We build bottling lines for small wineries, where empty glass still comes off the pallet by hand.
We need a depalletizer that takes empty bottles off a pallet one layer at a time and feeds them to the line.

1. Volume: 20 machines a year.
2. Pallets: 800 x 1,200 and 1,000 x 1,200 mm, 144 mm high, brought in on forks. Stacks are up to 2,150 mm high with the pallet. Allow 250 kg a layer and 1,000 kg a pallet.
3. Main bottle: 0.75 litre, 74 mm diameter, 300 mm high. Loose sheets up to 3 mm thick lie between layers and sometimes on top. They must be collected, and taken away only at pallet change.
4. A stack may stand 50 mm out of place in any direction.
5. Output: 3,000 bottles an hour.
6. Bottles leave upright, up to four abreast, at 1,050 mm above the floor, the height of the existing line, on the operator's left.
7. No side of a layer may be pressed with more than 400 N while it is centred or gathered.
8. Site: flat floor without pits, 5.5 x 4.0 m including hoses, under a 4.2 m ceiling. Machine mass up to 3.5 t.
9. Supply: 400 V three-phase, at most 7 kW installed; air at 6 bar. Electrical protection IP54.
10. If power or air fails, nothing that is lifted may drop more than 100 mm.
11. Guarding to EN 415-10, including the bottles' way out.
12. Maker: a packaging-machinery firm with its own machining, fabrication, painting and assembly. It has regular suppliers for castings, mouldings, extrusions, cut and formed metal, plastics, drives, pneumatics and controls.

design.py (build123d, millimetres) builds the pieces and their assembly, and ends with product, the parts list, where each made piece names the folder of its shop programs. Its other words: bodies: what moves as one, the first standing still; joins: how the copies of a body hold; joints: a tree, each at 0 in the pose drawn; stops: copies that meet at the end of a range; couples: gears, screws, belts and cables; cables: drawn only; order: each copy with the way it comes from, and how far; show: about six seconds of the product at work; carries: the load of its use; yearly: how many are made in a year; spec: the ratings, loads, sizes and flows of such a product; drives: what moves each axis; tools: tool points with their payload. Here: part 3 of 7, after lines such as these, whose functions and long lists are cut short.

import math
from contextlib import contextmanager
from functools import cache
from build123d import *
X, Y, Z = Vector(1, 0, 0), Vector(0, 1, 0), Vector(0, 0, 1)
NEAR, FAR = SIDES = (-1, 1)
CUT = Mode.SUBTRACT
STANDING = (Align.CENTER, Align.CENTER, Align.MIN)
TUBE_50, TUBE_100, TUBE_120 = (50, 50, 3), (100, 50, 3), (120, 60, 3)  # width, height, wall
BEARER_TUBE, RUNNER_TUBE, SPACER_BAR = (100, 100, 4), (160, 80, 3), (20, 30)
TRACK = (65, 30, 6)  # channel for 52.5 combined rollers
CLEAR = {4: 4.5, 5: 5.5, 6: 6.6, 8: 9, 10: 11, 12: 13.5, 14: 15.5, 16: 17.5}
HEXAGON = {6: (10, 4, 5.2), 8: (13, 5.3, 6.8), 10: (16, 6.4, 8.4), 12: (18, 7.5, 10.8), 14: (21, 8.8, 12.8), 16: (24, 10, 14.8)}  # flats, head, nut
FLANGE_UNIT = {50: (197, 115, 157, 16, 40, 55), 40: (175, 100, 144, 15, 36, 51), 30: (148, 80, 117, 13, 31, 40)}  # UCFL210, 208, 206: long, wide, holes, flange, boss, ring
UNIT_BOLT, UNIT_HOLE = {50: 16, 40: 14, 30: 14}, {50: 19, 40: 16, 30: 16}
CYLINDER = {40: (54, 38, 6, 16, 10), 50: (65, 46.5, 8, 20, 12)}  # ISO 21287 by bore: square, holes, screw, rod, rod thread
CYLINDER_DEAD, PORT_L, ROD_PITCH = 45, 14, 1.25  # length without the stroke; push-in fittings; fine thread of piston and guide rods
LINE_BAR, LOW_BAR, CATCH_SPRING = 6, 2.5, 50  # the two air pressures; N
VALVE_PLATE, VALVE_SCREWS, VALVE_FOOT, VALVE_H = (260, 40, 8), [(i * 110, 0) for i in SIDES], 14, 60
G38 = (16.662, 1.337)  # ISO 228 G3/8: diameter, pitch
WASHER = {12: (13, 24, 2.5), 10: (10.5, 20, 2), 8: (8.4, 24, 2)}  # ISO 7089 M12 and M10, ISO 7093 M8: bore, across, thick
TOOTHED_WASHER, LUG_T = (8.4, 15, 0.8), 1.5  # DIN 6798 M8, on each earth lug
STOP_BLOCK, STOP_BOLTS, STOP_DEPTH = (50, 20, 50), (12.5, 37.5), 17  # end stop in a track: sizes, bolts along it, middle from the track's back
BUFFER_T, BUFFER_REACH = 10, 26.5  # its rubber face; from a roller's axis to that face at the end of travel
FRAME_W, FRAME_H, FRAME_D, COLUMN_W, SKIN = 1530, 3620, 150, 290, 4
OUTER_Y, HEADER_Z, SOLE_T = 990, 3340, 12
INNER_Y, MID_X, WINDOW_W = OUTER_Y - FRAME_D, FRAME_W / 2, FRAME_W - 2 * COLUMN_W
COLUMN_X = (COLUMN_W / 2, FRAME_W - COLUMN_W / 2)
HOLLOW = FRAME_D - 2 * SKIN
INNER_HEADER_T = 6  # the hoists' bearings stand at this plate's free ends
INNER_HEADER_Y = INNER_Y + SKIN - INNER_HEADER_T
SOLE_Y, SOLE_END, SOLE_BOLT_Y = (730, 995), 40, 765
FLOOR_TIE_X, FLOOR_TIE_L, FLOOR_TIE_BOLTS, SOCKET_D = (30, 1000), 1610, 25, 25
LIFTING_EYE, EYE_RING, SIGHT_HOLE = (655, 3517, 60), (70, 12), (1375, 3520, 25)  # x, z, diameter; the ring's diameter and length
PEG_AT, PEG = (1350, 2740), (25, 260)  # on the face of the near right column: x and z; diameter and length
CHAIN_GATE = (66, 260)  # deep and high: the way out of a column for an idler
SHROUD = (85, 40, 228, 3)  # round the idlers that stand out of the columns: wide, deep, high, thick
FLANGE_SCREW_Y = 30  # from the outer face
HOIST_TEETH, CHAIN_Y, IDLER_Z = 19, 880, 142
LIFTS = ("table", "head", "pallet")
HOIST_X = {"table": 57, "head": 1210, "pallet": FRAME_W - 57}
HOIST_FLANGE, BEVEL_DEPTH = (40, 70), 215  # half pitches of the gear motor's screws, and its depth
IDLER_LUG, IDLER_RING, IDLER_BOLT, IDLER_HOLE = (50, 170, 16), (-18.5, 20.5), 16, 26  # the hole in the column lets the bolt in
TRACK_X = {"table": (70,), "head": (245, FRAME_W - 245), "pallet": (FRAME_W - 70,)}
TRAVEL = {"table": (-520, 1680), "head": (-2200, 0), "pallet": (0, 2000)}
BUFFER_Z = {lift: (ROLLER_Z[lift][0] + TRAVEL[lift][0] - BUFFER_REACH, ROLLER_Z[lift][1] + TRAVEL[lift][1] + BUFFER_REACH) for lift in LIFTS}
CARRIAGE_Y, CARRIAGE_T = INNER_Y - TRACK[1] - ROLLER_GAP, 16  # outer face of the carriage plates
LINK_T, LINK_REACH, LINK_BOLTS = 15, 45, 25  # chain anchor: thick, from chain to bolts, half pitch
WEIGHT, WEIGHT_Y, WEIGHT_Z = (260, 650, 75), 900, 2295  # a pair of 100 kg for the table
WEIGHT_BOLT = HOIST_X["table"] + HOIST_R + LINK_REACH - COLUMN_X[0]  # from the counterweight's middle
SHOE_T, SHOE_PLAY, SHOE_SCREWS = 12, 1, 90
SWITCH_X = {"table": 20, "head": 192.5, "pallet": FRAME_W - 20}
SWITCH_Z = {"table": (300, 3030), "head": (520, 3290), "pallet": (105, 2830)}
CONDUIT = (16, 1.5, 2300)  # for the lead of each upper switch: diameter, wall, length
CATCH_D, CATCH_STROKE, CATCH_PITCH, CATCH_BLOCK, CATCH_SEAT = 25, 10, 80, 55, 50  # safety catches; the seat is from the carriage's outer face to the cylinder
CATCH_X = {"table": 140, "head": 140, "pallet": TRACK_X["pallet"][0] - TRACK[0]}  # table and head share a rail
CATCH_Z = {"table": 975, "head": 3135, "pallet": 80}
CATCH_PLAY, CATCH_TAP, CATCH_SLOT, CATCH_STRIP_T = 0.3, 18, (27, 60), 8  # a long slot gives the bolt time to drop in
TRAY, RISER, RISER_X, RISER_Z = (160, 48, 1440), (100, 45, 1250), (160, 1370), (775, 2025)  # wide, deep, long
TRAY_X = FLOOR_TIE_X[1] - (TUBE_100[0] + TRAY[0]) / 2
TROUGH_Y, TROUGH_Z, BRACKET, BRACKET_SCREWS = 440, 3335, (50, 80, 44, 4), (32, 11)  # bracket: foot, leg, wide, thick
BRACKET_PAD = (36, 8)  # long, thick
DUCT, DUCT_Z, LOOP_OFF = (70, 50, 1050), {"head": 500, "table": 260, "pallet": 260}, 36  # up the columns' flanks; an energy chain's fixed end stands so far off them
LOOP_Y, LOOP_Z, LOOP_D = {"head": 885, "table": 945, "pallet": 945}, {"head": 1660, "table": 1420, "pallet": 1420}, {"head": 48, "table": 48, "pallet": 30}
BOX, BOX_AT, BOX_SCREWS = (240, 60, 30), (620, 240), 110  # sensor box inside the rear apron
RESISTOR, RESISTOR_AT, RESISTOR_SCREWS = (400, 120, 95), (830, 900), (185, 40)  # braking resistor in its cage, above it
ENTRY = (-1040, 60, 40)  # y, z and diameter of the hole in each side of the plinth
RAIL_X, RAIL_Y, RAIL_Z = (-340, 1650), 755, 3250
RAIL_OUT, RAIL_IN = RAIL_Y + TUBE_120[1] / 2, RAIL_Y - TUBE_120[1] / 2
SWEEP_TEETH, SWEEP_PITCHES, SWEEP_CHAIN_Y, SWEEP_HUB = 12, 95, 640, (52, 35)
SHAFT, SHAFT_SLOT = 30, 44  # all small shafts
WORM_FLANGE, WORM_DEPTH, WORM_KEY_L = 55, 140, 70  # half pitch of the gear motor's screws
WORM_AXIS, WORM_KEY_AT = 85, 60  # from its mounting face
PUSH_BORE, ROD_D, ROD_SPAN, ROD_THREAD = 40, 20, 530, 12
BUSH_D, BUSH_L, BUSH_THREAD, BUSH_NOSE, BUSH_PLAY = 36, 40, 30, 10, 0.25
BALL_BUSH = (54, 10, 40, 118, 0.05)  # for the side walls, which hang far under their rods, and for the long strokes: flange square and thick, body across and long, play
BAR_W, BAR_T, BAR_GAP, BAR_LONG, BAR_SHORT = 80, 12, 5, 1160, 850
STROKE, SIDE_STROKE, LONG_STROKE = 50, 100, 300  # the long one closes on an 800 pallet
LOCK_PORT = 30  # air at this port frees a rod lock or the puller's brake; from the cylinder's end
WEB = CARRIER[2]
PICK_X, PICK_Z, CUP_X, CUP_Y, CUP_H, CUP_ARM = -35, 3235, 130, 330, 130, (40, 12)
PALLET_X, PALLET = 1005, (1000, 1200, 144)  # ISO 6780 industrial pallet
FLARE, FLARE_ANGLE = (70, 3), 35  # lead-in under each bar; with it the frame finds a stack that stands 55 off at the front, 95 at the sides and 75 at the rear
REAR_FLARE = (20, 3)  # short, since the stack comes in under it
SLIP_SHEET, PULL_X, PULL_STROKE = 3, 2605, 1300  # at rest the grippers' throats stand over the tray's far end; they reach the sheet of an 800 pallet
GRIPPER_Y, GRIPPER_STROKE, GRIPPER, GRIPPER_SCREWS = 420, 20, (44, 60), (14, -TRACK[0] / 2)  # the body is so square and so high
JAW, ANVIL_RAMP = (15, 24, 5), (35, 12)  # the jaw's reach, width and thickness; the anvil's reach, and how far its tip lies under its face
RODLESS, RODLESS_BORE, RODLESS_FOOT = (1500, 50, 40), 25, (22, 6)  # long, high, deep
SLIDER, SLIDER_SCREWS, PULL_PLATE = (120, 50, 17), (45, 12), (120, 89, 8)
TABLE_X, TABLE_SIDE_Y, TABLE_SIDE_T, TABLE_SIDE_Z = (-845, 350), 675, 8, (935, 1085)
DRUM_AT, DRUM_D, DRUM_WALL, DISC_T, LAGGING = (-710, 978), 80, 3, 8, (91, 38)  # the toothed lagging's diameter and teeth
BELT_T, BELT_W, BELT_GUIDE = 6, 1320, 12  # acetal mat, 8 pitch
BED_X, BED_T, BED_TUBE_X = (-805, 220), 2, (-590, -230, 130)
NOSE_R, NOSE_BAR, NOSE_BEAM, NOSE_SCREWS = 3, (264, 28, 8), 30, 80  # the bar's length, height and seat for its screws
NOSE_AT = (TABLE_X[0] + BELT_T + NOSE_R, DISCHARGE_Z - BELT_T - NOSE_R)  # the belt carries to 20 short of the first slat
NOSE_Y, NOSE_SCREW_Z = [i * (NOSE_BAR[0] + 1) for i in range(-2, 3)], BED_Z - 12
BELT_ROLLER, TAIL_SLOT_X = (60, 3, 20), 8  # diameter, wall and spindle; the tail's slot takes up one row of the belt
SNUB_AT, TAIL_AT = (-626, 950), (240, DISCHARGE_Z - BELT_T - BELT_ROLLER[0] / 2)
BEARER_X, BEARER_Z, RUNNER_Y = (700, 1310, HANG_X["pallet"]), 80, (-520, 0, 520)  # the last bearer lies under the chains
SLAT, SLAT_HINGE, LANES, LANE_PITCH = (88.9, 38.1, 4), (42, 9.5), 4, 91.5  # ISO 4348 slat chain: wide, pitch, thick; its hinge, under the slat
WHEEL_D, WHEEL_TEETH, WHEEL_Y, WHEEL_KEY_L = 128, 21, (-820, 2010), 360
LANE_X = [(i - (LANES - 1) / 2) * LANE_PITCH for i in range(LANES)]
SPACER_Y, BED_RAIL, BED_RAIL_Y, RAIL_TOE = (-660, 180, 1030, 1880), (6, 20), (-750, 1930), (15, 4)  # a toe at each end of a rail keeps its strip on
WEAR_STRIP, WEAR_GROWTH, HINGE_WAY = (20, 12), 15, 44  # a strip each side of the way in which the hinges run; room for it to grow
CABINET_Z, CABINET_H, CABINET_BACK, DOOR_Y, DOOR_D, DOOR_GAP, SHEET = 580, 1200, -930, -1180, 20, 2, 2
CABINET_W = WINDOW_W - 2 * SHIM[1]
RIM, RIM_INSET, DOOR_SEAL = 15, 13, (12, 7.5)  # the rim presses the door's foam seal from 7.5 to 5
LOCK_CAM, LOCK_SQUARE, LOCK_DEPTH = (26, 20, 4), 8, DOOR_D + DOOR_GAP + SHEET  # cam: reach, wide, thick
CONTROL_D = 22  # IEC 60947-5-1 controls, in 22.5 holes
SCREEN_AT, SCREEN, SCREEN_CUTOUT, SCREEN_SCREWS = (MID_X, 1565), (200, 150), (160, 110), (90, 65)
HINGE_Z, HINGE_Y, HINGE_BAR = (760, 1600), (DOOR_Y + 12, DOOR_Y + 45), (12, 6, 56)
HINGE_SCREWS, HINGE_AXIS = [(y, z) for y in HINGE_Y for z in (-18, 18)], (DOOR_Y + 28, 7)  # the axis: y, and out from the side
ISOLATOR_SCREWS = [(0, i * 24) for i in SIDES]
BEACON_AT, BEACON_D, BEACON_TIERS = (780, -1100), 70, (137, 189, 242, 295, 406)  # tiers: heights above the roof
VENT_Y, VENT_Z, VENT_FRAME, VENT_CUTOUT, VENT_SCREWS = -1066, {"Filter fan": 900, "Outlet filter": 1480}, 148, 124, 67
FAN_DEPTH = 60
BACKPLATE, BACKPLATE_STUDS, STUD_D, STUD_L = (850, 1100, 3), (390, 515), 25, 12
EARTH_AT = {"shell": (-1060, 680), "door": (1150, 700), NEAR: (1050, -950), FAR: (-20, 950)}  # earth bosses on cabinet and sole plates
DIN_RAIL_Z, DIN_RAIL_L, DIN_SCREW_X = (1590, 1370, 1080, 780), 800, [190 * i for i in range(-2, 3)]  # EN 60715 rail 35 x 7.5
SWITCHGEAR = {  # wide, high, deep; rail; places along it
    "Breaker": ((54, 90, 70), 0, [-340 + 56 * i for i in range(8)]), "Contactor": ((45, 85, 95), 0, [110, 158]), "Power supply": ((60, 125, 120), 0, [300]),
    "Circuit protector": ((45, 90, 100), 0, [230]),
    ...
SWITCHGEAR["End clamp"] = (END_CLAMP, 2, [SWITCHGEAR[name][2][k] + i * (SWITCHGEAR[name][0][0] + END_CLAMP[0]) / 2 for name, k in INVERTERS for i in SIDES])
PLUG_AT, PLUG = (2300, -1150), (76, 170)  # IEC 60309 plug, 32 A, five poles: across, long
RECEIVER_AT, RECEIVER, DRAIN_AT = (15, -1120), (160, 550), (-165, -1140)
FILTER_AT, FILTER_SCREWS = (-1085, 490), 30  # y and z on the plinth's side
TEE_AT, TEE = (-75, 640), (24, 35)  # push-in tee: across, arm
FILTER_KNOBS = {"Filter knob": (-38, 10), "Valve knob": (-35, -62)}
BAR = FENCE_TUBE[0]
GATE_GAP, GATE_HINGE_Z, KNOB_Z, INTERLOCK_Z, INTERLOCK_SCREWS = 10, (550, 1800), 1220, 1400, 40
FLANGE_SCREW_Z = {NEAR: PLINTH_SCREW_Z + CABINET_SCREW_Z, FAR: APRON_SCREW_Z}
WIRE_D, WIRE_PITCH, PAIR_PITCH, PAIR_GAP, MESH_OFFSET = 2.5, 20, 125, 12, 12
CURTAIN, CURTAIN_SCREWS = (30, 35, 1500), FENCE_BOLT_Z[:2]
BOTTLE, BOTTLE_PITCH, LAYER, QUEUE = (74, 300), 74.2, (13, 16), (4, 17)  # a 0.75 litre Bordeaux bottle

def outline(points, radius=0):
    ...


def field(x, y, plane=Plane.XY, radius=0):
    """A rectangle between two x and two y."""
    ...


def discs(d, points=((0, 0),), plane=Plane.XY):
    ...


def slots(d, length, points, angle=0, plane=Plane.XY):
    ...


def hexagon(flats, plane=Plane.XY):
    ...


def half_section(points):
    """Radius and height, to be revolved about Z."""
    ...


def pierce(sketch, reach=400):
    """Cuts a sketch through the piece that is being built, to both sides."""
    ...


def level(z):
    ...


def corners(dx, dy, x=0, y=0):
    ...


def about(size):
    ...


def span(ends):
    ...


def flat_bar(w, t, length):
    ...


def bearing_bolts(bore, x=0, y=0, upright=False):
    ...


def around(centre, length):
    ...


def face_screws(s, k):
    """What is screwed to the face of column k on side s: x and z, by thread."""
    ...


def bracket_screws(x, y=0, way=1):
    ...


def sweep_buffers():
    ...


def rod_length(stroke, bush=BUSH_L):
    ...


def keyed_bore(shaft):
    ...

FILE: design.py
def finned_motor(plane, d, length, box_way):
    """Adds a brake motor along the plane's normal: flange, finned frame, fan cowl and terminal box."""
    extrude(discs(d + 16, plane=plane), 14)
    with BuildSketch(plane.offset(14)) as ribs:
        Circle(d / 2 - 8)
        with PolarLocations(d / 2 - 6, 24):
            Rectangle(16, 4)
    extrude(ribs.sketch, 0.6 * length)
    cowl = plane.offset(14 + 0.6 * length)
    extrude(discs(d + 8, plane=cowl), 0.4 * length - 34)
    extrude(discs(d - 24, plane=cowl), 0.4 * length - 14)
    lid = Plane(plane.origin + plane.z_dir * 0.3 * length + box_way * (d / 2 - 16), x_dir=plane.z_dir, z_dir=box_way)
    extrude(field(about(0.7 * d), about(0.65 * d), lid, 8), 58)


def gear_wheel(bore, depth, mode=Mode.ADD):
    extrude(discs(bore + 15, plane=level(2)), depth, mode=mode)
    extrude(discs(2.5 * bore, plane=level(0.6 * depth)), 12, both=True, mode=mode)


def output_room(bore, depth):
    pierce(discs(bore + 15))
    gear_wheel(bore, depth, CUT)


def make_worm_gear_motor():
    """The mounting face lies on z = 0, and the motor points to +Y."""
    with BuildPart() as p:
        extrude(field(about(2 * WORM_FLANGE + 26), about(2 * WORM_FLANGE + 26), radius=14), 12)
        extrude(discs(100), WORM_DEPTH + 4)
        with BuildSketch(level(30)) as case:
            with Locations((20, 0)):
                Rectangle(180, 190)
            chamfer(case.vertices(), 18)
        extrude(case.sketch, WORM_DEPTH - 30)
        finned_motor(Plane((55, 95, WORM_AXIS), x_dir=X, z_dir=Y), 136, 305, X)
        extrude(discs(76, plane=level(WORM_DEPTH + 4)), -4, mode=CUT)
        output_room(SHAFT, WORM_DEPTH)
        extrude(discs(8, corners(WORM_FLANGE, WORM_FLANGE)), 12, mode=CUT)
    return p.part


def make_bevel_gear_motor(bore):
    """The mounting face lies on z = 0, and the motor points to +Y."""
    with BuildPart() as p:
        extrude(field(about(130), about(180), radius=16), 16)
        extrude(discs(116), BEVEL_DEPTH)
        extrude(field(about(220), (-105, 150), level(50), 30), 160)
        finned_motor(Plane((0, 150, 140), x_dir=X, z_dir=Y), 168, 400, Z)
        output_room(bore, BEVEL_DEPTH)
        extrude(discs(12, corners(*HOIST_FLANGE)), 16, mode=CUT)
    return p.part


def make_hollow_shaft(bore, depth):
    with BuildPart() as p:
        gear_wheel(bore, depth)
        keyed_bore(bore)
    return p.part


def belt_loop(out):
    """The belt's inside, or a line so far outside it: round nose and drum, over the snub roller, and round the tail roller."""
    wheels = [(Vector(*at), r + out) for at, r in ((NOSE_AT, NOSE_R), (DRUM_AT, LAGGING[0] / 2), (SNUB_AT, -BELT_ROLLER[0] / 2 - BELT_T), (TAIL_AT, BELT_ROLLER[0] / 2))]
    sides = [(b - a).normalized().rotate(Axis.Z, -math.degrees(math.acos((ra - rb) / (b - a).length))) for (a, ra), (b, rb) in zip(wheels, wheels[1:] + wheels[:1])]
    with BuildSketch() as s:
        with BuildLine():
            for k, (centre, r) in enumerate(wheels):
                TangentArc(centre + sides[k - 1] * r, centre + sides[k] * r, tangent=Z.cross(sides[k - 1]))
                Line(centre + sides[k] * r, wheels[k - 3][0] + sides[k] * wheels[k - 3][1])
        make_face()
    return s.sketch


def make_belt():
    with BuildPart() as p:
        extrude(belt_loop(BELT_T), BELT_W / 2, both=True)
        pierce(belt_loop(0), BELT_W)
    return p.part


def make_nose_bar():
    """Drawn about the middle of its nose."""
    (long, high, seat), back = NOSE_BAR, BED_X[0] - NOSE_AT[0]
    chin, z = Vector(0, -NOSE_R).rotate(Axis.Z, -30), NOSE_SCREW_Z - NOSE_AT[1]
    with BuildPart() as p:
        with BuildSketch():
            with BuildLine():
                Polyline((0, NOSE_R), (back, NOSE_R), (back, NOSE_R - high), chin)
                ThreePointArc(chin, (-NOSE_R, 0), (0, NOSE_R))
            make_face()
        extrude(amount=long / 2, both=True)
        screws = [(z, i * NOSE_SCREWS) for i in SIDES]
        pierce(discs(CLEAR[5], screws, Plane.YZ))
        extrude(discs(11, screws, Plane.YZ.offset(back - seat)), -back, mode=CUT)
    return p.part


def make_drum_lagging():
    d, teeth = LAGGING
    with BuildPart() as p:
        with BuildSketch():
            Circle(d / 2)
            with PolarLocations(d / 2, teeth):
                Circle(2, mode=CUT)
            Circle(DRUM_D / 2 + 0.05, mode=CUT)
        extrude(amount=BELT_W / 2, both=True)
    return p.part


def make_belt_roller():
    d, wall, spindle = BELT_ROLLER
    with BuildPart() as p:
        Cylinder(d / 2, BELT_W)
        Cylinder(d / 2 - wall, BELT_W - 40, mode=CUT)
        pierce(discs(spindle), BELT_W)
    return p.part


def make_roller_spindle():
    with BuildPart() as p:
        Cylinder(BELT_ROLLER[2] / 2, 2 * TABLE_SIDE_Y)
        for i in SIDES:
            extrude(discs(BELT_ROLLER[2] + 6, plane=level(i * BELT_W / 2)), i * 3)
            extrude(discs(10, plane=level(i * TABLE_SIDE_Y)), -i * 20, mode=CUT)
    return p.part


def make_slat_chains():
    with BuildPart() as p:
        with BuildSketch(*[level(x) for x in LANE_X]):
            SlotCenterToCenter(span(WHEEL_Y), WHEEL_D + 2 * SLAT[2])
            SlotCenterToCenter(span(WHEEL_Y), WHEEL_D, mode=CUT)
        extrude(amount=SLAT[0] / 2, both=True)
        with BuildSketch(*[level(x) for x in LANE_X]):
            with GridLocations(0, WHEEL_D - SLAT_HINGE[1], 1, 2):
                Rectangle(span(WHEEL_Y) - 80, SLAT_HINGE[1])
        extrude(amount=SLAT_HINGE[0] / 2, both=True)
    return p.part


def make_wear_strip():
    """A clip-on cap; z = 0 is the top of its rail, and it butts against the toe toward which the chain drags it."""
    (wide, high), (y0, y1) = WEAR_STRIP, BED_RAIL_Y
    with BuildPart() as p:
        extrude(field(about(wide), (y0 + RAIL_TOE[0] + WEAR_GROWTH, y1 - RAIL_TOE[0])), high / 2, both=True)
        extrude(field(about(BED_RAIL[0]), (y0, y1)), -high, mode=CUT)
    return p.part


def make_slat_sprocket():
    with BuildPart() as p:
        with BuildSketch():
            Circle(WHEEL_D / 2)
            with PolarLocations(WHEEL_D / 2, WHEEL_TEETH):
                Circle(6.5, mode=CUT)
        extrude(amount=15, both=True)
        extrude(discs(SWEEP_HUB[0]), 32)
        keyed_bore(SHAFT)
        extrude(discs(6, [(0, 23)], Plane.YZ), SWEEP_HUB[0] / 2, mode=CUT)
    return p.part


def make_levelling_foot():
    with BuildPart() as p:
        revolve(half_section([(0, 0), (40, 0), (40, 8), (14, 24), (8, 24), (8, 110), (0, 110)]), Axis.Z)
        pierce(discs(CLEAR[8], [(0, i * 30) for i in SIDES]))  # for floor anchors, which are set on site
    return p.part


# ================================================================ bought: air
def port_places(stroke):
    """Along the barrel: the port at the rod, the one at the cap, and that of the long cylinder's rod lock."""
    return [-10, 10 - CYLINDER_DEAD - stroke] + [-LOCK_PORT] * (stroke == LONG_STROKE)


def make_cylinder(bore, stroke):
    """The mounting face lies on z = 0, the barrel toward -Z."""
    square, pitch, screw, rod, _ = CYLINDER[bore]
    length = CYLINDER_DEAD + stroke
    with BuildPart() as p:
        extrude(field(about(square), about(square), radius=7), -length)
        extrude(discs(bore, plane=level(-18)), -stroke - 15, mode=CUT)
        extrude(discs(rod), -18, mode=CUT)
        extrude(discs(screw, corners(pitch / 2, pitch / 2)), -16, mode=CUT)
        extrude(discs(11, [(0, z) for z in port_places(stroke)], Plane.XZ.offset(-square / 2)), -PORT_L)  # push-in ports
    return p.part


def make_piston_rod(bore, stroke):
    """The rod's shoulder lies on z = 0; drawn in, it stands WEB + BAR_GAP out of the cylinder."""
    rod, thread = CYLINDER[bore][3:]
    piston = WEB + BAR_GAP + 18 + stroke
    with BuildPart() as p:
        extrude(discs(thread), BAR_T - 0.5)
        extrude(discs(rod), -piston)
        extrude(discs(bore, plane=level(-piston)), -15)
    return p.part


def make_ball_bush():
    """Its flange lies on z = 0, its body toward -Z."""
    (square, flange, d, long, play), (pitch, screw) = BALL_BUSH, CYLINDER[PUSH_BORE][1:3]
    with BuildPart() as p:
        extrude(field(about(square), about(square), radius=7), -flange)
        extrude(discs(d), -long)
        pierce(discs(ROD_D + play))
        extrude(discs(screw, corners(pitch / 2, pitch / 2)), -flange, mode=CUT)
    return p.part


def make_rodless_cylinder():
    """Its feet lie on z = 0; the slider runs on its top, along X."""
    (long, high, deep), (foot, t) = RODLESS, RODLESS_FOOT
    with BuildPart() as p:
        Box(long, high, deep, align=STANDING)
        Box(long + 2 * foot, BRACKET[2], t, align=STANDING)
        extrude(discs(RODLESS_BORE, [(0, deep / 2)], Plane.YZ), (PULL_STROKE + SLIDER[0]) / 2, both=True, mode=CUT)
        extrude(field(about(PULL_STROKE + SLIDER[0]), about(6), level(deep / 2)), deep, mode=CUT)
        pierce(discs(CLEAR[6], corners((long + foot) / 2, BRACKET_SCREWS[1])))
    return p.part


def make_slider():
    """It lies on the cylinder's top, on z = 0, and reaches the piston through the slot."""
    with BuildPart() as p:
        Box(*SLIDER, align=STANDING)
        extrude(field(about(SLIDER[0]), about(6)), -RODLESS[2] / 2)
        extrude(discs(RODLESS_BORE, [(0, -RODLESS[2] / 2)], Plane.YZ), SLIDER[0] / 2, both=True)
        extrude(discs(6, corners(*SLIDER_SCREWS), level(SLIDER[2])), -14, mode=CUT)
    return p.part


def make_sheet_gripper():
    """Its top is the anvil, on z = 0; the sheet rides up the ramp as far as two posts at x = 0. It is screwed on by its back."""
    (square, high), (reach, drop) = GRIPPER, ANVIL_RAMP
    with BuildPart() as p:
        extrude(field((0, square), about(square)), -high)
        extrude(Plane.XZ * outline([(0, 0), (-JAW[0], 0), (-reach, -drop), (-reach, -drop - 2), (0, -drop - 2)]), square / 2, both=True)
        for i in SIDES:
            extrude(field((0, 6), (i * (JAW[1] / 2 + 1), i * square / 2)), GRIPPER_STROKE + JAW[2])
        extrude(discs(25, [(square / 2, 0)], level(-22)), -GRIPPER_STROKE - 12, mode=CUT)
        extrude(discs(10, [(square / 2, 0)]), -22, mode=CUT)
        extrude(discs(5, [(i * GRIPPER_SCREWS[0], GRIPPER_SCREWS[1]) for i in SIDES], Plane.YZ.offset(square)), -10, mode=CUT)
    return p.part


def make_gripper_jaw():
    """Its nose is bevelled underneath."""
    (reach, wide, t), rod = JAW, GRIPPER[0] / 2
    with BuildPart() as p:
        extrude(Plane.XZ * outline([(x, GRIPPER_STROKE + z) for x, z in ((rod + 10, 0), (rod + 10, t), (-reach, t), (-reach, t - 1), (6 - reach, 0))]), wide / 2, both=True)
        extrude(discs(10, [(rod, 0)], level(GRIPPER_STROKE)), -GRIPPER_STROKE - 22)
        extrude(discs(25, [(rod, 0)], level(-22)), -12)
    return p.part


def make_suction_cup():
    with BuildPart() as p:
        revolve(half_section([(0, CUP_ARM[1]), (6, CUP_ARM[1]), (6, 0), (12, 0), (12, 70 - CUP_H), (24, 65 - CUP_H), (28, 47 - CUP_H), (55, -CUP_H), (52, -CUP_H), (24, 41 - CUP_H), (0, 43 - CUP_H)]), Axis.Z)
    return p.part


def make_valve_terminal():
    with BuildPart() as p:
        Box(250, 58, VALVE_FOOT, align=STANDING)
        with GridLocations(24, 0, 8, 1):
            Box(21, 56, VALVE_H, align=STANDING)
        pierce(discs(CLEAR[6], VALVE_SCREWS))
    return p.part


def make_receiver():
    r, high = RECEIVER[0] / 2, RECEIVER[1]
    with BuildPart() as p:
        with BuildSketch(Plane.XZ):
            with BuildLine():
                Polyline((0, -20), (6, -20), (6, 0), (r, 0), (r, high - 80), (r + 6, high - 80), (r + 6, high - 60), (r, high - 60))
                SagittaArc((r, high - 60), (14, high), -14)
                Polyline((14, high), (0, high), (0, -20))
            make_face()
        revolve(axis=Axis.Z)
        extrude(discs(RECEIVER[0] - 6, plane=level(10)), high - 90, mode=CUT)
        extrude(discs(26, [(-52, 0)], level(high - 50)), 50)
        extrude(discs(G38[0], [(-52, 0)], level(high)), -14, mode=CUT)
        for d, z in ((16, 20), (22, high - 110)):  # drain cock and relief valve
            extrude(discs(d, [(0, z)], Plane.YZ.offset(r - 3)).rotate(Axis.Z, 45), 30)
    return p.part


def make_air_tee():
    d, arm = TEE
    with BuildPart() as p:
        extrude(discs(d, plane=Plane.XZ), arm, both=True)
        extrude(discs(d - 2), arm)
        extrude(discs(d - 8, plane=Plane.YZ), -arm)
        extrude(discs(8, plane=Plane.YZ), -arm, mode=CUT)
        pierce(discs(14, plane=Plane.XZ))
        extrude(discs(12), arm, mode=CUT)
    return p.part


def make_regulator():
    with BuildPart() as p:
        extrude(discs(G38[0]), -12)
        extrude(hexagon(24), 25)
        extrude(field(about(48), about(48), level(25), 6), 55)
        extrude(discs(14, [(0, 55)], Plane.YZ), -40)
        extrude(discs(14, [(0, 55)], Plane.XZ), 32)
    return p.part


def make_knob(d, high):
    with BuildPart() as p:
        Cylinder(d / 2, high, align=STANDING)
        fillet(p.edges().sort_by(Axis.Z)[-1], 3)
    return p.part


def make_stem_knob(d, high):
    with BuildPart() as p:
        add(make_knob(d, high))
        extrude(discs(12), -12)
    return p.part


def make_air_filter():
    """Shut-off valve and filter-regulator; it hangs by its face at x = 0."""
    with BuildPart() as p:
        extrude(field((-70, 0), (-95, 45), level(-25), 6), 55)
        extrude(discs(56, [(-38, 10)], level(-25)), -110)
        extrude(discs(20, [(-38, 10)], level(-135)), -20)
        extrude(discs(18, [(-35, 0)], Plane.XZ), 115)
        extrude(discs(12, FILTER_KNOBS.values(), level(30)), -14, mode=CUT)
        extrude(discs(6, [(i * FILTER_SCREWS, 0) for i in SIDES], Plane.YZ), -14, mode=CUT)
    return p.part


def make_drain_valve():
    with BuildPart() as p:
        extrude(discs(12), -20)
        extrude(discs(56), 70)
        extrude(field(about(100), about(60), level(70), 8), 45)
        extrude(discs(76, plane=level(115)), 60)
        extrude(field(about(44), about(44), level(175), 5), 50)
        extrude(discs(24, [(0, 92)], Plane.YZ), -75)
        extrude(discs(G38[0], [(0, 92)], Plane.YZ.offset(-75)), 12, mode=CUT)  # filtered air comes in here
    return p.part


# ================================================================ bought: controls and switchgear
def control_stem():
    extrude(discs(CONTROL_D), -14)


def make_push_button(selector=False):
    with BuildPart() as p:
        control_stem()
        extrude(field(about(30), (-15, 34), radius=2), 2)  # legend holder
        extrude(discs(29), 9)
        extrude(field(about(8), about(27), radius=2) if selector else discs(23), 26 if selector else 12)
    return p.part


def make_stop_button():
    with BuildPart() as p:
        revolve(half_section([(0, -14), (11, -14), (11, 2), (15, 2), (15, 20), (20, 24), (20, 33), (12, 38), (0, 39)]), Axis.Z)
    return p.part


def make_yellow_plate(square):
    with BuildPart() as p:
        extrude(field(about(66), about(66), radius=4) if square else discs(60), 2)
        pierce(discs(CONTROL_D))
    return p.part


def make_isolator_handle():
    with BuildPart() as p:
        control_stem()
        extrude(discs(CONTROL_D), 2)
        extrude(discs(46, plane=level(2)), 12)
        extrude(field(about(14), about(54), level(2), 4), 32)
        extrude(field(about(CONTROL_D + 2), about(6.5), level(-14)), 7, mode=CUT)  # the fork that takes the isolator's shaft
    return p.part


def make_isolator():
    """It stands on the backplate; its square shaft reaches the handle on the door."""
    with BuildPart() as p:
        Box(45, 60, 5, align=STANDING)
        Box(45, 36, 70, align=STANDING)
        Box(6, 6, CABINET_BACK - SHEET - STUD_L - BACKPLATE[2] - DOOR_Y - 8, align=STANDING)
        pierce(discs(CLEAR[5], ISOLATOR_SCREWS))
    return p.part


def make_earth_lug():
    with BuildPart() as p:
        extrude(discs(16), LUG_T)
        extrude(field((0, 28), about(9)), LUG_T)
        extrude(discs(8, [(0, 4.5)], Plane.YZ.offset(15)), 13)
        pierce(discs(8.4))
    return p.part


def make_contact_block():
    with BuildPart() as p:
        Box(30, 42, 44, align=STANDING)
        extrude(discs(CONTROL_D), 15, mode=CUT)
    return p.part


def make_door_lock():
    with BuildPart() as p:
        control_stem()
        extrude(field(about(30), about(46), radius=4), 7)
        extrude(discs(16, plane=level(7)), -4, mode=CUT)
        pierce(discs(12))
    return p.part


def make_lock_spindle():
    """Its shoulder lies level with the back of the cabinet's lip."""
    shoulder = -LOCK_DEPTH
    with BuildPart() as p:
        extrude(discs(16, plane=level(3)), 4)
        extrude(discs(12, plane=level(3)), shoulder - 3)
        extrude(field(about(LOCK_SQUARE), about(LOCK_SQUARE), level(shoulder), 1), 0.5 - LOCK_CAM[2])
        extrude(discs(6, plane=level(shoulder - LOCK_CAM[2])), 13, mode=CUT)
        extrude(field(about(3), about(12), level(7)), -3, mode=CUT)  # for the key
    return p.part


def make_lock_cam():
    """Its edges are ramps, which draw the door onto its seal."""
    reach, wide, t = LOCK_CAM
    with BuildPart() as p:
        extrude(field((-reach, wide / 2), about(wide), radius=5), -t)
        for i in SIDES:
            extrude(Plane.YZ.offset(-wide / 2) * outline([(i * 3, 0), (i * wide / 2, 1 - t), (i * wide / 2, 0)]), reach, -X, mode=CUT)
        pierce(field(about(LOCK_SQUARE), about(LOCK_SQUARE), radius=1))
    return p.part


def make_touch_panel():
    with BuildPart() as p:
        extrude(field(about(SCREEN[0]), about(SCREEN[1]), radius=5), 10)
        extrude(field(about(SCREEN_CUTOUT[0] - 2), about(SCREEN_CUTOUT[1] - 2), radius=2), -42)
        extrude(field(about(116), about(88), level(10)), -2, mode=CUT)
        extrude(discs(4, corners(*SCREEN_SCREWS)), 7, mode=CUT)
    return p.part


def make_screen():
    return flat_bar(116, 88, 1.5)


def make_door_seal():
    (wide, thick), inset = DOOR_SEAL, 2 * RIM_INSET + RIM
    with BuildPart() as p:
        extrude(field(about(CABINET_W - inset + wide), about(CABINET_H - inset + wide), radius=2), thick)
        extrude(field(about(CABINET_W - inset - wide), about(CABINET_H - inset - wide)), thick, mode=CUT)
    return p.part


def make_door_hinge(i):
    """The leaf on the door (-1) has the middle knuckle; that on the cabinet (1) has the outer two, and the pin."""
    y, long = HINGE_AXIS[0], HINGE_BAR[2]
    with BuildPart() as p:
        extrude(field((y + i * 6.5, y + i * 25), about(long)), 4)
        for ends in [about(long / 2)] if i < 0 else [(j * long / 4, j * long / 2) for j in SIDES]:
            extrude(field((y, y + i * 7), ends), 4)
            extrude(discs(12, [HINGE_AXIS], Plane.XZ.offset(-max(ends))), abs(span(ends)))
        extrude(discs(6, [HINGE_AXIS], Plane.XZ), long / 2, both=True, mode=CUT if i < 0 else Mode.ADD)
        pierce(discs(CLEAR[5], HINGE_SCREWS))
    return p.part


def make_beacon_foot():
    with BuildPart() as p:
        revolve(half_section([(0, -14), (11, -14), (11, 0), (20, 0), (20, 8), (12.5, 12), (12.5, BEACON_TIERS[0]), (BEACON_D / 2, BEACON_TIERS[0]),
                              (BEACON_D / 2, BEACON_TIERS[1]), (0, BEACON_TIERS[1])]), Axis.Z)
    return p.part


def make_beacon_tier(tier):
    return make_knob(BEACON_D, span(BEACON_TIERS[tier:tier + 2]))

def make_lock_nut(d):
    with BuildPart() as p:
        extrude(hexagon(d + 7), 5)
        pierce(discs(d))
    return p.part


def make_gland(d):
    with BuildPart() as p:
        extrude(discs(d), -10)
        extrude(hexagon(d + 5), 7)
        extrude(discs(d + 3), d + 3)
        pierce(discs(10 if d == 16 else 18))
    return p.part


def make_mains_plug():
    """The cable enters at z = 0; five pins stand in its shroud."""
    r, long = PLUG[0] / 2, PLUG[1]
    with BuildPart() as p:
        revolve(half_section([(0, 0), (16, 0), (22, 25), (r, 60), (r, long - 46), (31.5, long - 46), (31.5, long), (29, long), (29, long - 44), (0, long - 44)]), Axis.Z)
        with BuildSketch(level(long - 44)):
            with PolarLocations(15, 5):
                Circle(3)
        extrude(amount=42)
    return p.part


def make_grommet():
    r = ENTRY[2] / 2
    with BuildPart() as p:
        revolve(half_section([(r - 3, 3), (r + 4, 3), (r + 4, 0), (r, 0), (r, -SHEET), (r + 1, -SHEET), (r - 1, -SHEET - 3), (r - 3, -SHEET - 3)]), Axis.Z)
    return p.part


def make_blanking_plug():
    r = IDLER_HOLE / 2
    with BuildPart() as p:
        revolve(half_section([(0, 2), (r + 2, 1.5), (r + 3, 0), (r, 0), (r, -SKIN), (r + 1, -SKIN), (r - 1, -SKIN - 3), (r - 3, -SKIN - 3), (r - 3, 0), (0, 0)]), Axis.Z)
    return p.part


def make_vent(fan):
    """A louvred filter frame on z = 0; the fan, if it has one, reaches into the cabinet."""
    with BuildPart() as p:
        extrude(field(about(VENT_FRAME), about(VENT_FRAME), radius=4), 10)
        extrude(field(about(VENT_CUTOUT - 4), about(VENT_CUTOUT - 4), radius=4), -FAN_DEPTH if fan else -20)
        extrude(discs(112), -FAN_DEPTH, mode=CUT)
        extrude(slots(7, 112, [(0, 11 * i) for i in range(-4, 5)]), 10, mode=CUT)
        extrude(discs(4, corners(VENT_SCREWS, VENT_SCREWS)), 7, mode=CUT)
    return p.part


def make_din_rail():
    with BuildPart() as p:
        with BuildSketch(Plane.YZ):
            half = [(13.5, 0), (13.5, 6.5), (17.5, 6.5), (17.5, 7.5), (12.5, 7.5), (12.5, 1)]
            Polygon(*half, *[(-y, z) for y, z in reversed(half)], align=None)
        extrude(amount=DIN_RAIL_L / 2, both=True)
        pierce(discs(CLEAR[5], [(x, 0) for x in DIN_SCREW_X]))
    return p.part


def make_switchgear(name):
    """A case that clips over the rail's lips, with a terminal step above and below."""
    wide, high, deep = SWITCHGEAR[name][0]
    with BuildPart() as p:
        extrude(field(about(wide), about(high), level(3.5)), 0.7 * deep)
        extrude(field(about(wide), about(0.6 * high), level(7.5)), deep - 4)
        pierce(field(about(35), (6.5, 7.5), Plane.YZ))
        pierce(field(about(33.8), (0, 7), Plane.YZ))
    return p.part


def make_light_curtain():
    wide, deep, high = CURTAIN
    with BuildPart() as p:
        extrude(field((0, deep), about(wide), level(250), 4), high)
        extrude(discs(8, [(0, z) for z in CURTAIN_SCREWS], Plane.YZ), 16, mode=CUT)
    return p.part


def make_sensor_box():
    with BuildPart() as p:
        extrude(field(about(BOX[0]), about(BOX[1]), radius=6), BOX[2])
        with GridLocations(40, 30, 5, 2):
            Cylinder(7, BOX[2] + 10, align=STANDING)
        extrude(discs(5, [(i * BOX_SCREWS, 0) for i in SIDES]), 10, mode=CUT)
    return p.part


def make_braking_resistor():
    """A slotted cage on two feet, which lie on z = 0."""
    (long, wide, high), (dx, dy) = RESISTOR, RESISTOR_SCREWS
    with BuildPart() as p:
        with Locations((-dx, 0), (dx, 0)):
            Box(long - 2 * dx, wide, 15, align=STANDING)
        extrude(field(about(long), about(wide), level(15), 6), high - 15)
        extrude(slots(6, high - 35, [(12 * i, (high + 15) / 2) for i in range(-13, 14)], 90, Plane.XZ), wide, both=True, mode=CUT)
        extrude(discs(6, corners(dx, dy)), 12, mode=CUT)
    return p.part


def make_gate_hinge(half):
    """Half of a weld-on hinge: -1 carries the pin, 1 sits on it. The leaf lies on x = 8."""
    with BuildPart() as p:
        extrude(discs(15.6), half * 50)
        extrude(field((3, 8), (-half * 6, -half * 40)), half * 50)
        extrude(discs(9.1 if half > 0 else 9), 40, mode=CUT if half > 0 else Mode.ADD)
    return p.part


def make_gate_knob():
    with BuildPart() as p:
        Cylinder(20, 45, align=STANDING)
        fillet(p.edges().sort_by(Axis.Z)[-1], 5)
        extrude(discs(8), 16, mode=CUT)
    return p.part


def make_interlock():
    """Screwed to a stile by its face on z = 0; it reaches behind the gate, which shuts against it and is held by its magnet."""
    with BuildPart() as p:
        extrude(field((-BAR / 2 + 4, 1.5 * BAR + GATE_GAP), about(90), radius=4), 25)
        extrude(discs(5, [(0, i * INTERLOCK_SCREWS / 2) for i in SIDES]), 12, mode=CUT)
    return p.part


def make_mesh(wide, high):
    """Welded mesh, cut to a panel's field: upright wires, and level ones in pairs behind them."""
    wide -= 2 * BAR
    count, pairs = round(wide / WIRE_PITCH) - 1, round(high / PAIR_PITCH) - 1
    uprights = [Solid.make_cylinder(WIRE_D / 2, high, Plane((wide / 2 + (i - (count - 1) / 2) * WIRE_PITCH, 0, 0))) for i in range(count)]
    levels = [Solid.make_cylinder(WIRE_D / 2, wide, Plane((0, WIRE_D, high / 2 + (i - (pairs - 1) / 2) * PAIR_PITCH + j * PAIR_GAP / 2), z_dir=X)) for i in range(pairs) for j in SIDES]
    return Compound(uprights + levels)


# ================================================================ the goods
def bottles(nx, ny):
    r, high = BOTTLE[0] / 2, BOTTLE[1]
    with BuildPart() as p:
        revolve(half_section([(0, 0), (r, 0), (r, high - 115), (r - 6, high - 95), (15, high - 78), (14, high), (0, high)]), Axis.Z)
    return Compound([place * p.part.solid() for place in GridLocations(BOTTLE_PITCH, BOTTLE_PITCH, nx, ny)])


def make_bottle_layer():
    return bottles(*LAYER)


def make_bottle_queue():
    return bottles(*QUEUE)


def make_slip_sheet():
    return flat_bar(*PALLET[:2], SLIP_SHEET)


def make_pallet():
    long, wide, high = PALLET
    with BuildPart() as p:
        Box(long, wide, high, align=STANDING)
        pierce(field((-wide / 2 + 145, -72), (-1, 100), Plane.YZ) + field((72, wide / 2 - 145), (-1, 100), Plane.YZ), long)
        pierce(field((-long / 2 + 145, -72), (22, 100), Plane.XZ) + field((72, long / 2 - 145), (22, 100), Plane.XZ), wide)
    return p.part


# ================================================================ the machine, in the order in which it is built
PLACES, BODIES, JOINS, JOINTS, COUPLES, DRIVES, STOPS, CABLES = {}, {"portal": []}, [], [], [], [], [], []
STEPS = [[]]  # the order of assembly; the last list is the group on the bench


def at(point, up=Z, along=None):
    return Location(Plane(Vector(point), x_dir=along or (Y if abs(up.X) else X), z_dir=up))


def upright(s, y, t, x=0, z=0):
    """For a plate drawn in X and Z that lies from y to y + t off the centre line, on side s."""
    return at((x, max(s * y, s * (y + t)), z), -Y)


def copy(name, place, body):
    PLACES.setdefault(name, []).append(place)
    BODIES.setdefault(body, []).append(f"{name}-{len(PLACES[name])}")
    return BODIES[body][-1]


def put(copies, *path):
    """A step of assembly; the path leads from the place outward."""
    way = {"from": list(path[0].normalized()), "travel": path[0].length} if len(path) == 1 else {"path": [list(v) for v in path]}
    STEPS[-1].append({"put": list(copies), **(way if STEPS[-1] else {})})


def fit(name, place, body, *path, **joins):
    """One more copy, put in along the path and joined to others: weld=[...]."""
    new = copy(name, place, body)
    put([new], *path)
    JOINS.extend([new, other, kind] for kind, others in joins.items() for other in others)
    return new


def thread_on(name, place, body):
    new = copy(name, place, body)
    STEPS[-1].append({"put": [new], "in_place": "threaded"})
    return new


@contextmanager
def aside(name, *path):
    """A group that is built on the bench and then put in as one."""
    STEPS.append([])
    yield
    steps = STEPS.pop()
    STEPS[-1].append({"group": name, "steps": steps})
    put([f"@{name}"], *path)


def way_out(place, length=1):
    return (place * Pos(0, 0, length)).position - place.position


def fasten(name, face, points, body, *way_on):
    """Screws or nuts on a face, which looks outward along its Z; way_on leads on from there, out of a shut-in place."""
    length = int(name.partition("x")[2] or 20)
    put([copy(name, face * Pos(*point), body) for point in points], way_out(face, length + 3), *way_on)


def bolt_on_washer(name, d, face, points, body):
    fasten(f"Washer M{d}", face, points, body)
    fasten(name, face * Pos(0, 0, WASHER[d][2]), points, body)


def clinch(d, sheet, places):
    """Clinch nuts, pressed into the back of a sheet."""
    nuts = [copy(f"Clinch nut M{d}", place, P) for place in places]
    put(nuts, way_out(places[0], 10))
    JOINS.extend([nut, sheet, "press"] for nut in nuts)


def earth_lug(face, body, *way_on, bolt="Bolt M8x12"):
    """Gives the end of the lug's barrel, which points along the face's X, and a point further out on its wire."""
    for name, z in (("Earth lug", 0), ("Toothed washer", LUG_T), (bolt, LUG_T + TOOTHED_WASHER[2])):
        fasten(name, face * Pos(0, 0, z), [(0, 0)], body, *way_on)
    return [(face * Pos(x, 0, 4.5)).position for x in (28, 90)]


def earth_boss(face, sheet, body):
    """Gives the boss's face, which stays bare."""
    fit("Earth boss", face, body, way_out(face, 20), weld=[sheet])
    return face * Pos(0, 0, STUD_L)


def behind(face, t):
    return face * Pos(0, 0, -t) * Rot(180, 0, 0)


def joint(name, kind, on, point, axis, travel=None, **more):
    JOINTS.append({"name": name, "type": kind, "on": on, "moves": name, "at": list(Vector(point)), "axis": list(axis), **({"range": list(travel)} if travel else {}), **more})


def side_name(s):
    return "near" if s == NEAR else "far"


def bearing(bore, face, fixed, turning, key_way, *path):
    """Flange unit on a face; its inner ring is locked to the shaft later, by lock_ring."""
    ring = at(face.position, way_out(face), key_way)
    put([copy(f"Bearing {bore}", face, fixed), copy(f"Bearing {bore} ring", ring, turning)], *path)
    return ring


def lock(name, hub, radius, height, body):
    """A set screw toward the hub's X, whose tip stands at that radius."""
    fasten(name, hub * Pos(radius + int(name.partition("x")[2]), 0, height) * Rot(0, 90, 0), [(0, 0)], body)


def lock_ring(bore, ring, body):
    lock("Set screw M6x6", ring, bore / 2, FLANGE_UNIT[bore][5] - 4.5, body)


def bolt_bearing(bore, face, wall, body, *way_on, heads_on_unit=True):
    flange, holes, d = FLANGE_UNIT[bore][3], bearing_bolts(bore), UNIT_BOLT[bore]
    front, back = face * Pos(0, 0, flange), behind(face, wall)
    fasten(f"Bolt M{d}x{35 if flange + wall + HEXAGON[d][2] < 35 else 40}", front if heads_on_unit else back, holes, body)
    fasten(f"Nut M{d}", back if heads_on_unit else front, holes, body, *way_on)


def worm_drive(face, wall, fixed, turning, key_way, ways_on=((),)):
    """Worm gear motor, slid over the keyed shaft and screwed on from behind the wall. Its bolts come in by one way, or in pairs by two."""
    pair = [copy("Worm gear motor", face, fixed), copy("Worm gear motor output", at(face.position, way_out(face), key_way), turning)]
    put(pair, way_out(face, WORM_DEPTH + 20))
    for k, way_on in enumerate(ways_on):
        fasten("Bolt M8x20" if wall >= 8 else "Bolt M8x16", behind(face, wall), corners(WORM_FLANGE, WORM_FLANGE)[k::len(ways_on)], fixed, *way_on)
    return pair


def air_drive(name, on, face, bore, stroke, wall, screw=None, out=False, bar=LINE_BAR, pulls=False, spring=0):
    """Cylinder behind a wall whose front is the face; `out` if it stands extended. Rated at its working pressure; peak at the line's."""
    seat = face * Pos(0, 0, -wall)
    pair = [copy(f"Cylinder {bore}x{stroke}", seat, on), copy(f"Piston rod {bore}x{stroke}", seat * Pos(0, 0, WEB + BAR_GAP + stroke * out), name)]
    put(pair, way_out(face, -(wall + (60 if stroke == LONG_STROKE else 20) + stroke * out)))
    square, pitch, _, rod, _ = CYLINDER[bore]
    if screw:
        fasten(screw, face, corners(pitch / 2, pitch / 2), on)
    joint(name, "slide", on, face.position, way_out(face, -1 if out else 1), (0, stroke))
    area = math.pi / 4 * (bore ** 2 - pulls * rod ** 2)
    DRIVES.append({"joint": name, "by": pair, "rated": round(area * bar / 10 - spring), "peak": round(area * LINE_BAR / 10 - spring), "speed": 100})
    PORTS[name] = [seat * Pos(0, square / 2 + PORT_L, z) * Rot(-90, 0, 0) for z in port_places(stroke)]
    return seat


@contextmanager
def pusher(name, on, face, stroke=STROKE, out=False, bar=LOW_BAR, pulls=False, balls=False):
    """Bushes and cylinder in a carrier, then the bar with what it carries, then its guide rods. The face's Y runs along the bar."""
    rods, axis, (pitch, screw) = [(0, i * ROD_SPAN / 2) for i in SIDES], way_out(face), CYLINDER[PUSH_BORE][1:3]
    put([copy("Ball bush" if balls else "Guide bush", face * Pos(*point, -WEB), on) for point in rods], axis * -60)
    if balls:
        fasten("Screw M6x16", face, [hole for point in rods for hole in corners(pitch / 2, pitch / 2, *point)], on)
    air_drive(name, on, face, PUSH_BORE, stroke, WEB, f"Screw M{screw}x20", out, bar, pulls)
    back = face * Pos(0, 0, BAR_GAP + stroke * out)
    with aside(name, axis * 20):  # the piston rod is turned into the bar by its flats, and locked with threadlocker
        yield back * Rot(90, 0, 0)
    rod = {STROKE: "Wall guide rod" if balls else "Guide rod", SIDE_STROKE: "Side guide rod", LONG_STROKE: "Long guide rod"}[stroke]
    put([copy(rod, back * Pos(*point), name) for point in rods], axis * -(rod_length(stroke, BALL_BUSH[3] if balls else BUSH_L) + 20))


def clamp_bar(name, bar, kind, rear=False):
    """A centring bar with its lead-in under it, and its rubber pad."""
    beam = fit(f"{kind} push bar", bar, name, Z * 50)
    edge = bar * Pos(-BAR_W / 2, BAR_T - 0.5, -(BAR_LONG if kind == "Long" else BAR_SHORT) / 2)
    flare, (wide, t) = ("Rear flare", REAR_FLARE) if rear else (f"{kind} flare", FLARE)
    fit(flare, edge * Rot(0, 0, FLARE_ANGLE) * Pos(-wide / 2, t / 2), name, -Z * 30, weld=[beam])
    fit(f"{kind} pad", bar * Pos(0, BAR_T, 0) * Rot(-90, 0, 90), name, way_out(bar * Rot(-90, 0, 0), 30), glue=[beam])


def catch(lift, s, along, path, plate=CARRIAGE_T):
    """A spring bolt in a carriage's plate; air holds it back, and it shoots into the catch rail when the air is dumped."""
    name, body = f"{side_name(s)} {lift} catch", f"{lift} lift"
    face = at((CATCH_X[lift], s * CARRIAGE_Y, CATCH_Z[lift]), s * Y, along)
    with aside(name, path):
        fit("Arm catch guide" if plate == CARRIAGE_T else "Catch guide", behind(face, plate), body, -s * Y * 50)
        seat = air_drive(name, body, face, PUSH_BORE, CATCH_STROKE, CATCH_SEAT, pulls=True, spring=CATCH_SPRING)
    fasten("Screw M6x60", face, corners(*[CYLINDER[PUSH_BORE][1] / 2] * 2), body)
    fit("Catch bolt", seat * Pos(0, 0, WEB + BAR_GAP), name, s * Y * 50)


def valve_terminal(plate, body):
    fit("Valve terminal", plate * Pos(0, 0, VALVE_PLATE[2]), body, way_out(plate, 30))
    fasten("Screw M6x20", plate * Pos(0, 0, VALVE_PLATE[2] + VALVE_FOOT), VALVE_SCREWS, body)


def chain_bracket(face, body):
    fit("Chain bracket", face * Rot(90, 0, 0), body, way_out(face, 20))
    fasten("Screw M6x10", face * Pos(0, 0, BRACKET[3]), bracket_screws(0), body)


def rollers(s, y, points, body):
    put([copy("Track roller", at((x, s * y, z), s * Y), body) for x, z in points], s * Y * 30)


def end_stop(point, way, side, body, path):
    """A block with a rubber face at the point, reaching along `way`; it is bolted to the track's flange at `side`."""
    drawn = Vector(point) + side * (TRACK[0] / 2 - TRACK[2] - STOP_BLOCK[0] / 2)
    with aside(f"end stop {len(PLACES.get('Buffer', [])) + 1}", path):
        block = fit("Stop block", at(drawn + way * BUFFER_T, way, side), body, way * 60)
        fit("Buffer", at(drawn, way, side), body, way * -20, glue=[block])
    fasten("Bolt M10x20", at(Vector(point) + way * BUFFER_T + side * TRACK[0] / 2, side, way), [(u, 0) for u in STOP_BOLTS], body)


def lift_stops(s, end, path):
    for lift, side in zip(LIFTS, (-X, X, X)):
        end_stop((TRACK_X[lift][0], s * (INNER_Y - STOP_DEPTH), BUFFER_Z[lift][end]), SIDES[end] * Z, side, P, path)


def sweep_stop(s, end, path):
    end_stop((sweep_buffers()[end], s * (RAIL_IN - STOP_DEPTH), RAIL_Z), SIDES[end] * X, -Z, "head lift", path)


PORTS, CHAINS, EARTHS = {}, {}, {}
P = "portal"
WINDOW_X = around(MID_X, WINDOW_W)
CABINET_X = around(MID_X, CABINET_W)
FLANKS = {"head": (WINDOW_X[0], X, Y), "table": (0, -X, -Y), "pallet": (FRAME_W, X, -Y)}  # of the far columns: x, the way out, and the way of a bracket's foot
LOOP_PADS = {lift: at((x, LOOP_Y[lift] + LOOP_D[lift] / 2 + BRACKET[3] * (foot.Y < 0), LOOP_Z[lift] - 30), out, foot) for lift, (x, out, foot) in FLANKS.items()}
SHELLS = {NEAR: ("Service column shell", "Near column shell"), FAR: ("Far left column shell", "Far right column shell")}

# ---------------------------------------------------------------- side frames, welded, then stood up and tied
for s in SIDES:
    with aside(f"{side_name(s)} side frame", s * Y * 300):
        sole = fit("Sole plate", at((0, 0, 0)) if s == FAR else at((0, 0, SOLE_T), -Z), P, Z * 50)
        for lift in LIFTS:
            fit("Idler lug", upright(s, CHAIN_Y + IDLER_RING[0] - IDLER_LUG[2], IDLER_LUG[2], HOIST_X[lift]), P, Z * 50, weld=[sole])
        boss = earth_boss(at((*EARTH_AT[s], SOLE_T), Z, X if s == NEAR else Y), sole, P)
        shells, backs = [], []
        for k, (i, back) in enumerate(zip(SIDES, ("Left column back", "Right column back"))):
            shells.append(fit(SHELLS[s][k], at((COLUMN_X[k], s * OUTER_Y, 0), Z, -s * X), P, s * Y * 200, weld=[sole]))
            for d, points in face_screws(s, k).items():
                clinch(d, shells[k], [at((x, s * (OUTER_Y - SKIN), z), -s * Y) for x, z in points])
            clinch(6, shells[k], [at((WINDOW_X[k] + i * SKIN, s * (OUTER_Y - FLANGE_SCREW_Y), z), i * X) for z in FLANGE_SCREW_Z[s]])
            backs.append(fit(back, upright(s, INNER_Y, SKIN), P, -s * Y * 150, weld=[sole, shells[-1]]))
        outer = fit("Front header plate" if s == NEAR else "Rear header plate", upright(s, OUTER_Y - SKIN, SKIN), P, Z * 50, weld=shells)
        inner = fit("Inner header plate", upright(s, INNER_HEADER_Y, INNER_HEADER_T), P, Z * 50, weld=backs)
        fit("Soffit", at((0, 0, HEADER_Z)) if s == FAR else at((0, 0, HEADER_Z + SKIN), -Z), P, Z * 300, weld=[outer, inner])
        for x, way in ((0, -X), (FRAME_W - SKIN, X)):
            fit("Header end", at((x, s * (OUTER_Y - SKIN - (HOLLOW - CHAIN_GATE[0]) / 2), 0), X), P, way * 50, weld=[outer])
        for x, shell in zip(RISER_X, shells if s == FAR else []):
            for z in RISER_Z:
                fit("Cable riser", at((x, OUTER_Y, z)), P, Y * 50, weld=[shell])
        fit("Catch rail", at((CATCH_X["head"], s * (INNER_Y - TRACK[1]), 0), Z, s * X), P, -s * Y * 150, weld=backs[:1])
        for lift, xs in TRACK_X.items():
            for piece, x in zip((f"{lift.title()} track", "Floating track"), xs):
                rail = fit(piece, at((x, s * INNER_Y, 0), Z, -s * X), P, -s * Y * 150, weld=[backs[x > MID_X]])
        fit("Pallet catch rail", upright(s, INNER_Y - TRACK[1], CATCH_STRIP_T, CATCH_X["pallet"]), P, -s * Y * 150, weld=[rail])
        for i, x, shell in zip(SIDES, (0, FRAME_W), shells):
            fit("Idler shroud", at((x + i * SHROUD[1], s * (INNER_Y + SHROUD[0] / 2), SOLE_T), Z, i * Y), P, i * X * 50, weld=[sole, shell])
        if s == NEAR:
            fit("Eye ring", at((LIFTING_EYE[0], -OUTER_Y, LIFTING_EYE[1]), -Y), P, -Y * 30, weld=[outer])
            fit("Column peg", at((PEG_AT[0], -OUTER_Y, PEG_AT[1]), -Y), P, -Y * 30, weld=shells[1:])
        for lift, (x, out, _) in FLANKS.items() if s == FAR else []:
            k = x > MID_X
            fit("Conduit", at((SWITCH_X[lift], INNER_Y - CONDUIT[0] / 2, SWITCH_Z[lift][1] - 80 - CONDUIT[2])), P, -Y * 150, weld=[backs[k]])
            fit("Cable duct", at((x + out.X * DUCT[1], LOOP_Y[lift], DUCT_Z[lift] + DUCT[2] / 2), Z, out.X * Y), P, out * 50, weld=[shells[k]])
            fit("Bracket pad", LOOP_PADS[lift], P, out * 50, weld=[shells[k]])
    EARTHS[s] = earth_lug(boss, P)
for x in FLOOR_TIE_X:
    with aside(f"floor tie at {x}", Z * 3700):
        tie = fit("Floor tie", at((x, 0, SOLE_T + TUBE_100[1] / 2), Y), P, Z * 50)
        if x == FLOOR_TIE_X[1]:
            fit("Cable tray", at((TRAY_X, 0, SOLE_T), -Y), P, -X * 50, weld=[tie])
    bolt_on_washer("Bolt M10x16", 10, at((x, 0, SOLE_T + TUBE_100[2])), corners(FLOOR_TIE_BOLTS, SOLE_BOLT_Y), P)
put([copy("Limit switch", at((SWITCH_X[lift], INNER_Y, z), -Y), P) for lift in LIFTS for z in SWITCH_Z[lift]], -Y * 45)
for face in LOOP_PADS.values():
    chain_bracket(face * Pos(0, 0, BRACKET_PAD[1]), P)

# ---------------------------------------------------------------- idlers and counterweights
for lift in ("table", "pallet", "head"):  # each goes in from the window
    for s in SIDES:
        name, hub = f"{side_name(s)} {lift} idler", at((HOIST_X[lift], s * CHAIN_Y, IDLER_Z), s * Y, Z)
        CHAINS[lift, s] = {"idler": copy("Idler", hub, name)}
        put([CHAINS[lift, s]["idler"], copy("Idler ring", hub, P)], X * (MID_X - HOIST_X[lift]) * 0.6)
        fasten("Cap screw M16x55", hub * Pos(0, 0, IDLER_RING[1]), [(0, 0)], P)
        if lift != "head" and (s, lift) != (NEAR, "table"):  # the service cover lies over the fourth hole
            fit("Blanking plug", at((HOIST_X[lift], s * OUTER_Y, IDLER_Z), s * Y), P, s * Y * 15, snap=[f"{SHELLS[s][lift == 'pallet']}-1"])
        joint(name, "hinge", P, hub.position, Y)
for s in SIDES:
    name, x = f"{side_name(s)} counterweight", COLUMN_X[0]
    joint(name, "slide", P, (x, s * WEIGHT_Y, WEIGHT_Z), -Z, TRAVEL["table"])
    with aside(name, Z * (FRAME_H + 400 - WEIGHT_Z)):
        fit("Counterweight", at((x, s * (WEIGHT_Y + WEIGHT[2]), WEIGHT_Z), -s * Y), name, Z * 50)
        for i in SIDES:
            end = WEIGHT_Z + i * WEIGHT[1] / 2
            fit("Weight shoe", at((x, 0, end), i * Z, s * i * X), name, i * Z * 30)
            bolt_on_washer("Bolt M8x25", 8, at((x, s * (WEIGHT_Y + WEIGHT[2] / 2), end + i * SHOE_T), i * Z), [(j * SHOE_SCREWS, 0) for j in SIDES], name)
        fit("Anchor packer", at((x + WEIGHT_BOLT, s * WEIGHT_Y, WEIGHT_Z), -s * Y), name, -s * Y * 80)
        link = at((x + WEIGHT_BOLT - LINK_REACH, s * (CHAIN_Y + LINK_T / 2), WEIGHT_Z), -s * Y)
        CHAINS["table", s]["weight"] = fit("Chain anchor", link, name, -s * Y * 80)
        fasten("Bolt M12x45", link * Pos(LINK_REACH, 0, LINK_T), [(0, i * LINK_BOLTS) for i in SIDES], name)

# ---------------------------------------------------------------- pallet platform
ARM_Y = CARRIAGE_Y - CARRIAGE_T
for s in SIDES:
    lift_stops(s, 0, -s * Y * 35)
B, RIB_X = "pallet lift", BEARER_X[2] + BEARER_TUBE[0] / 2
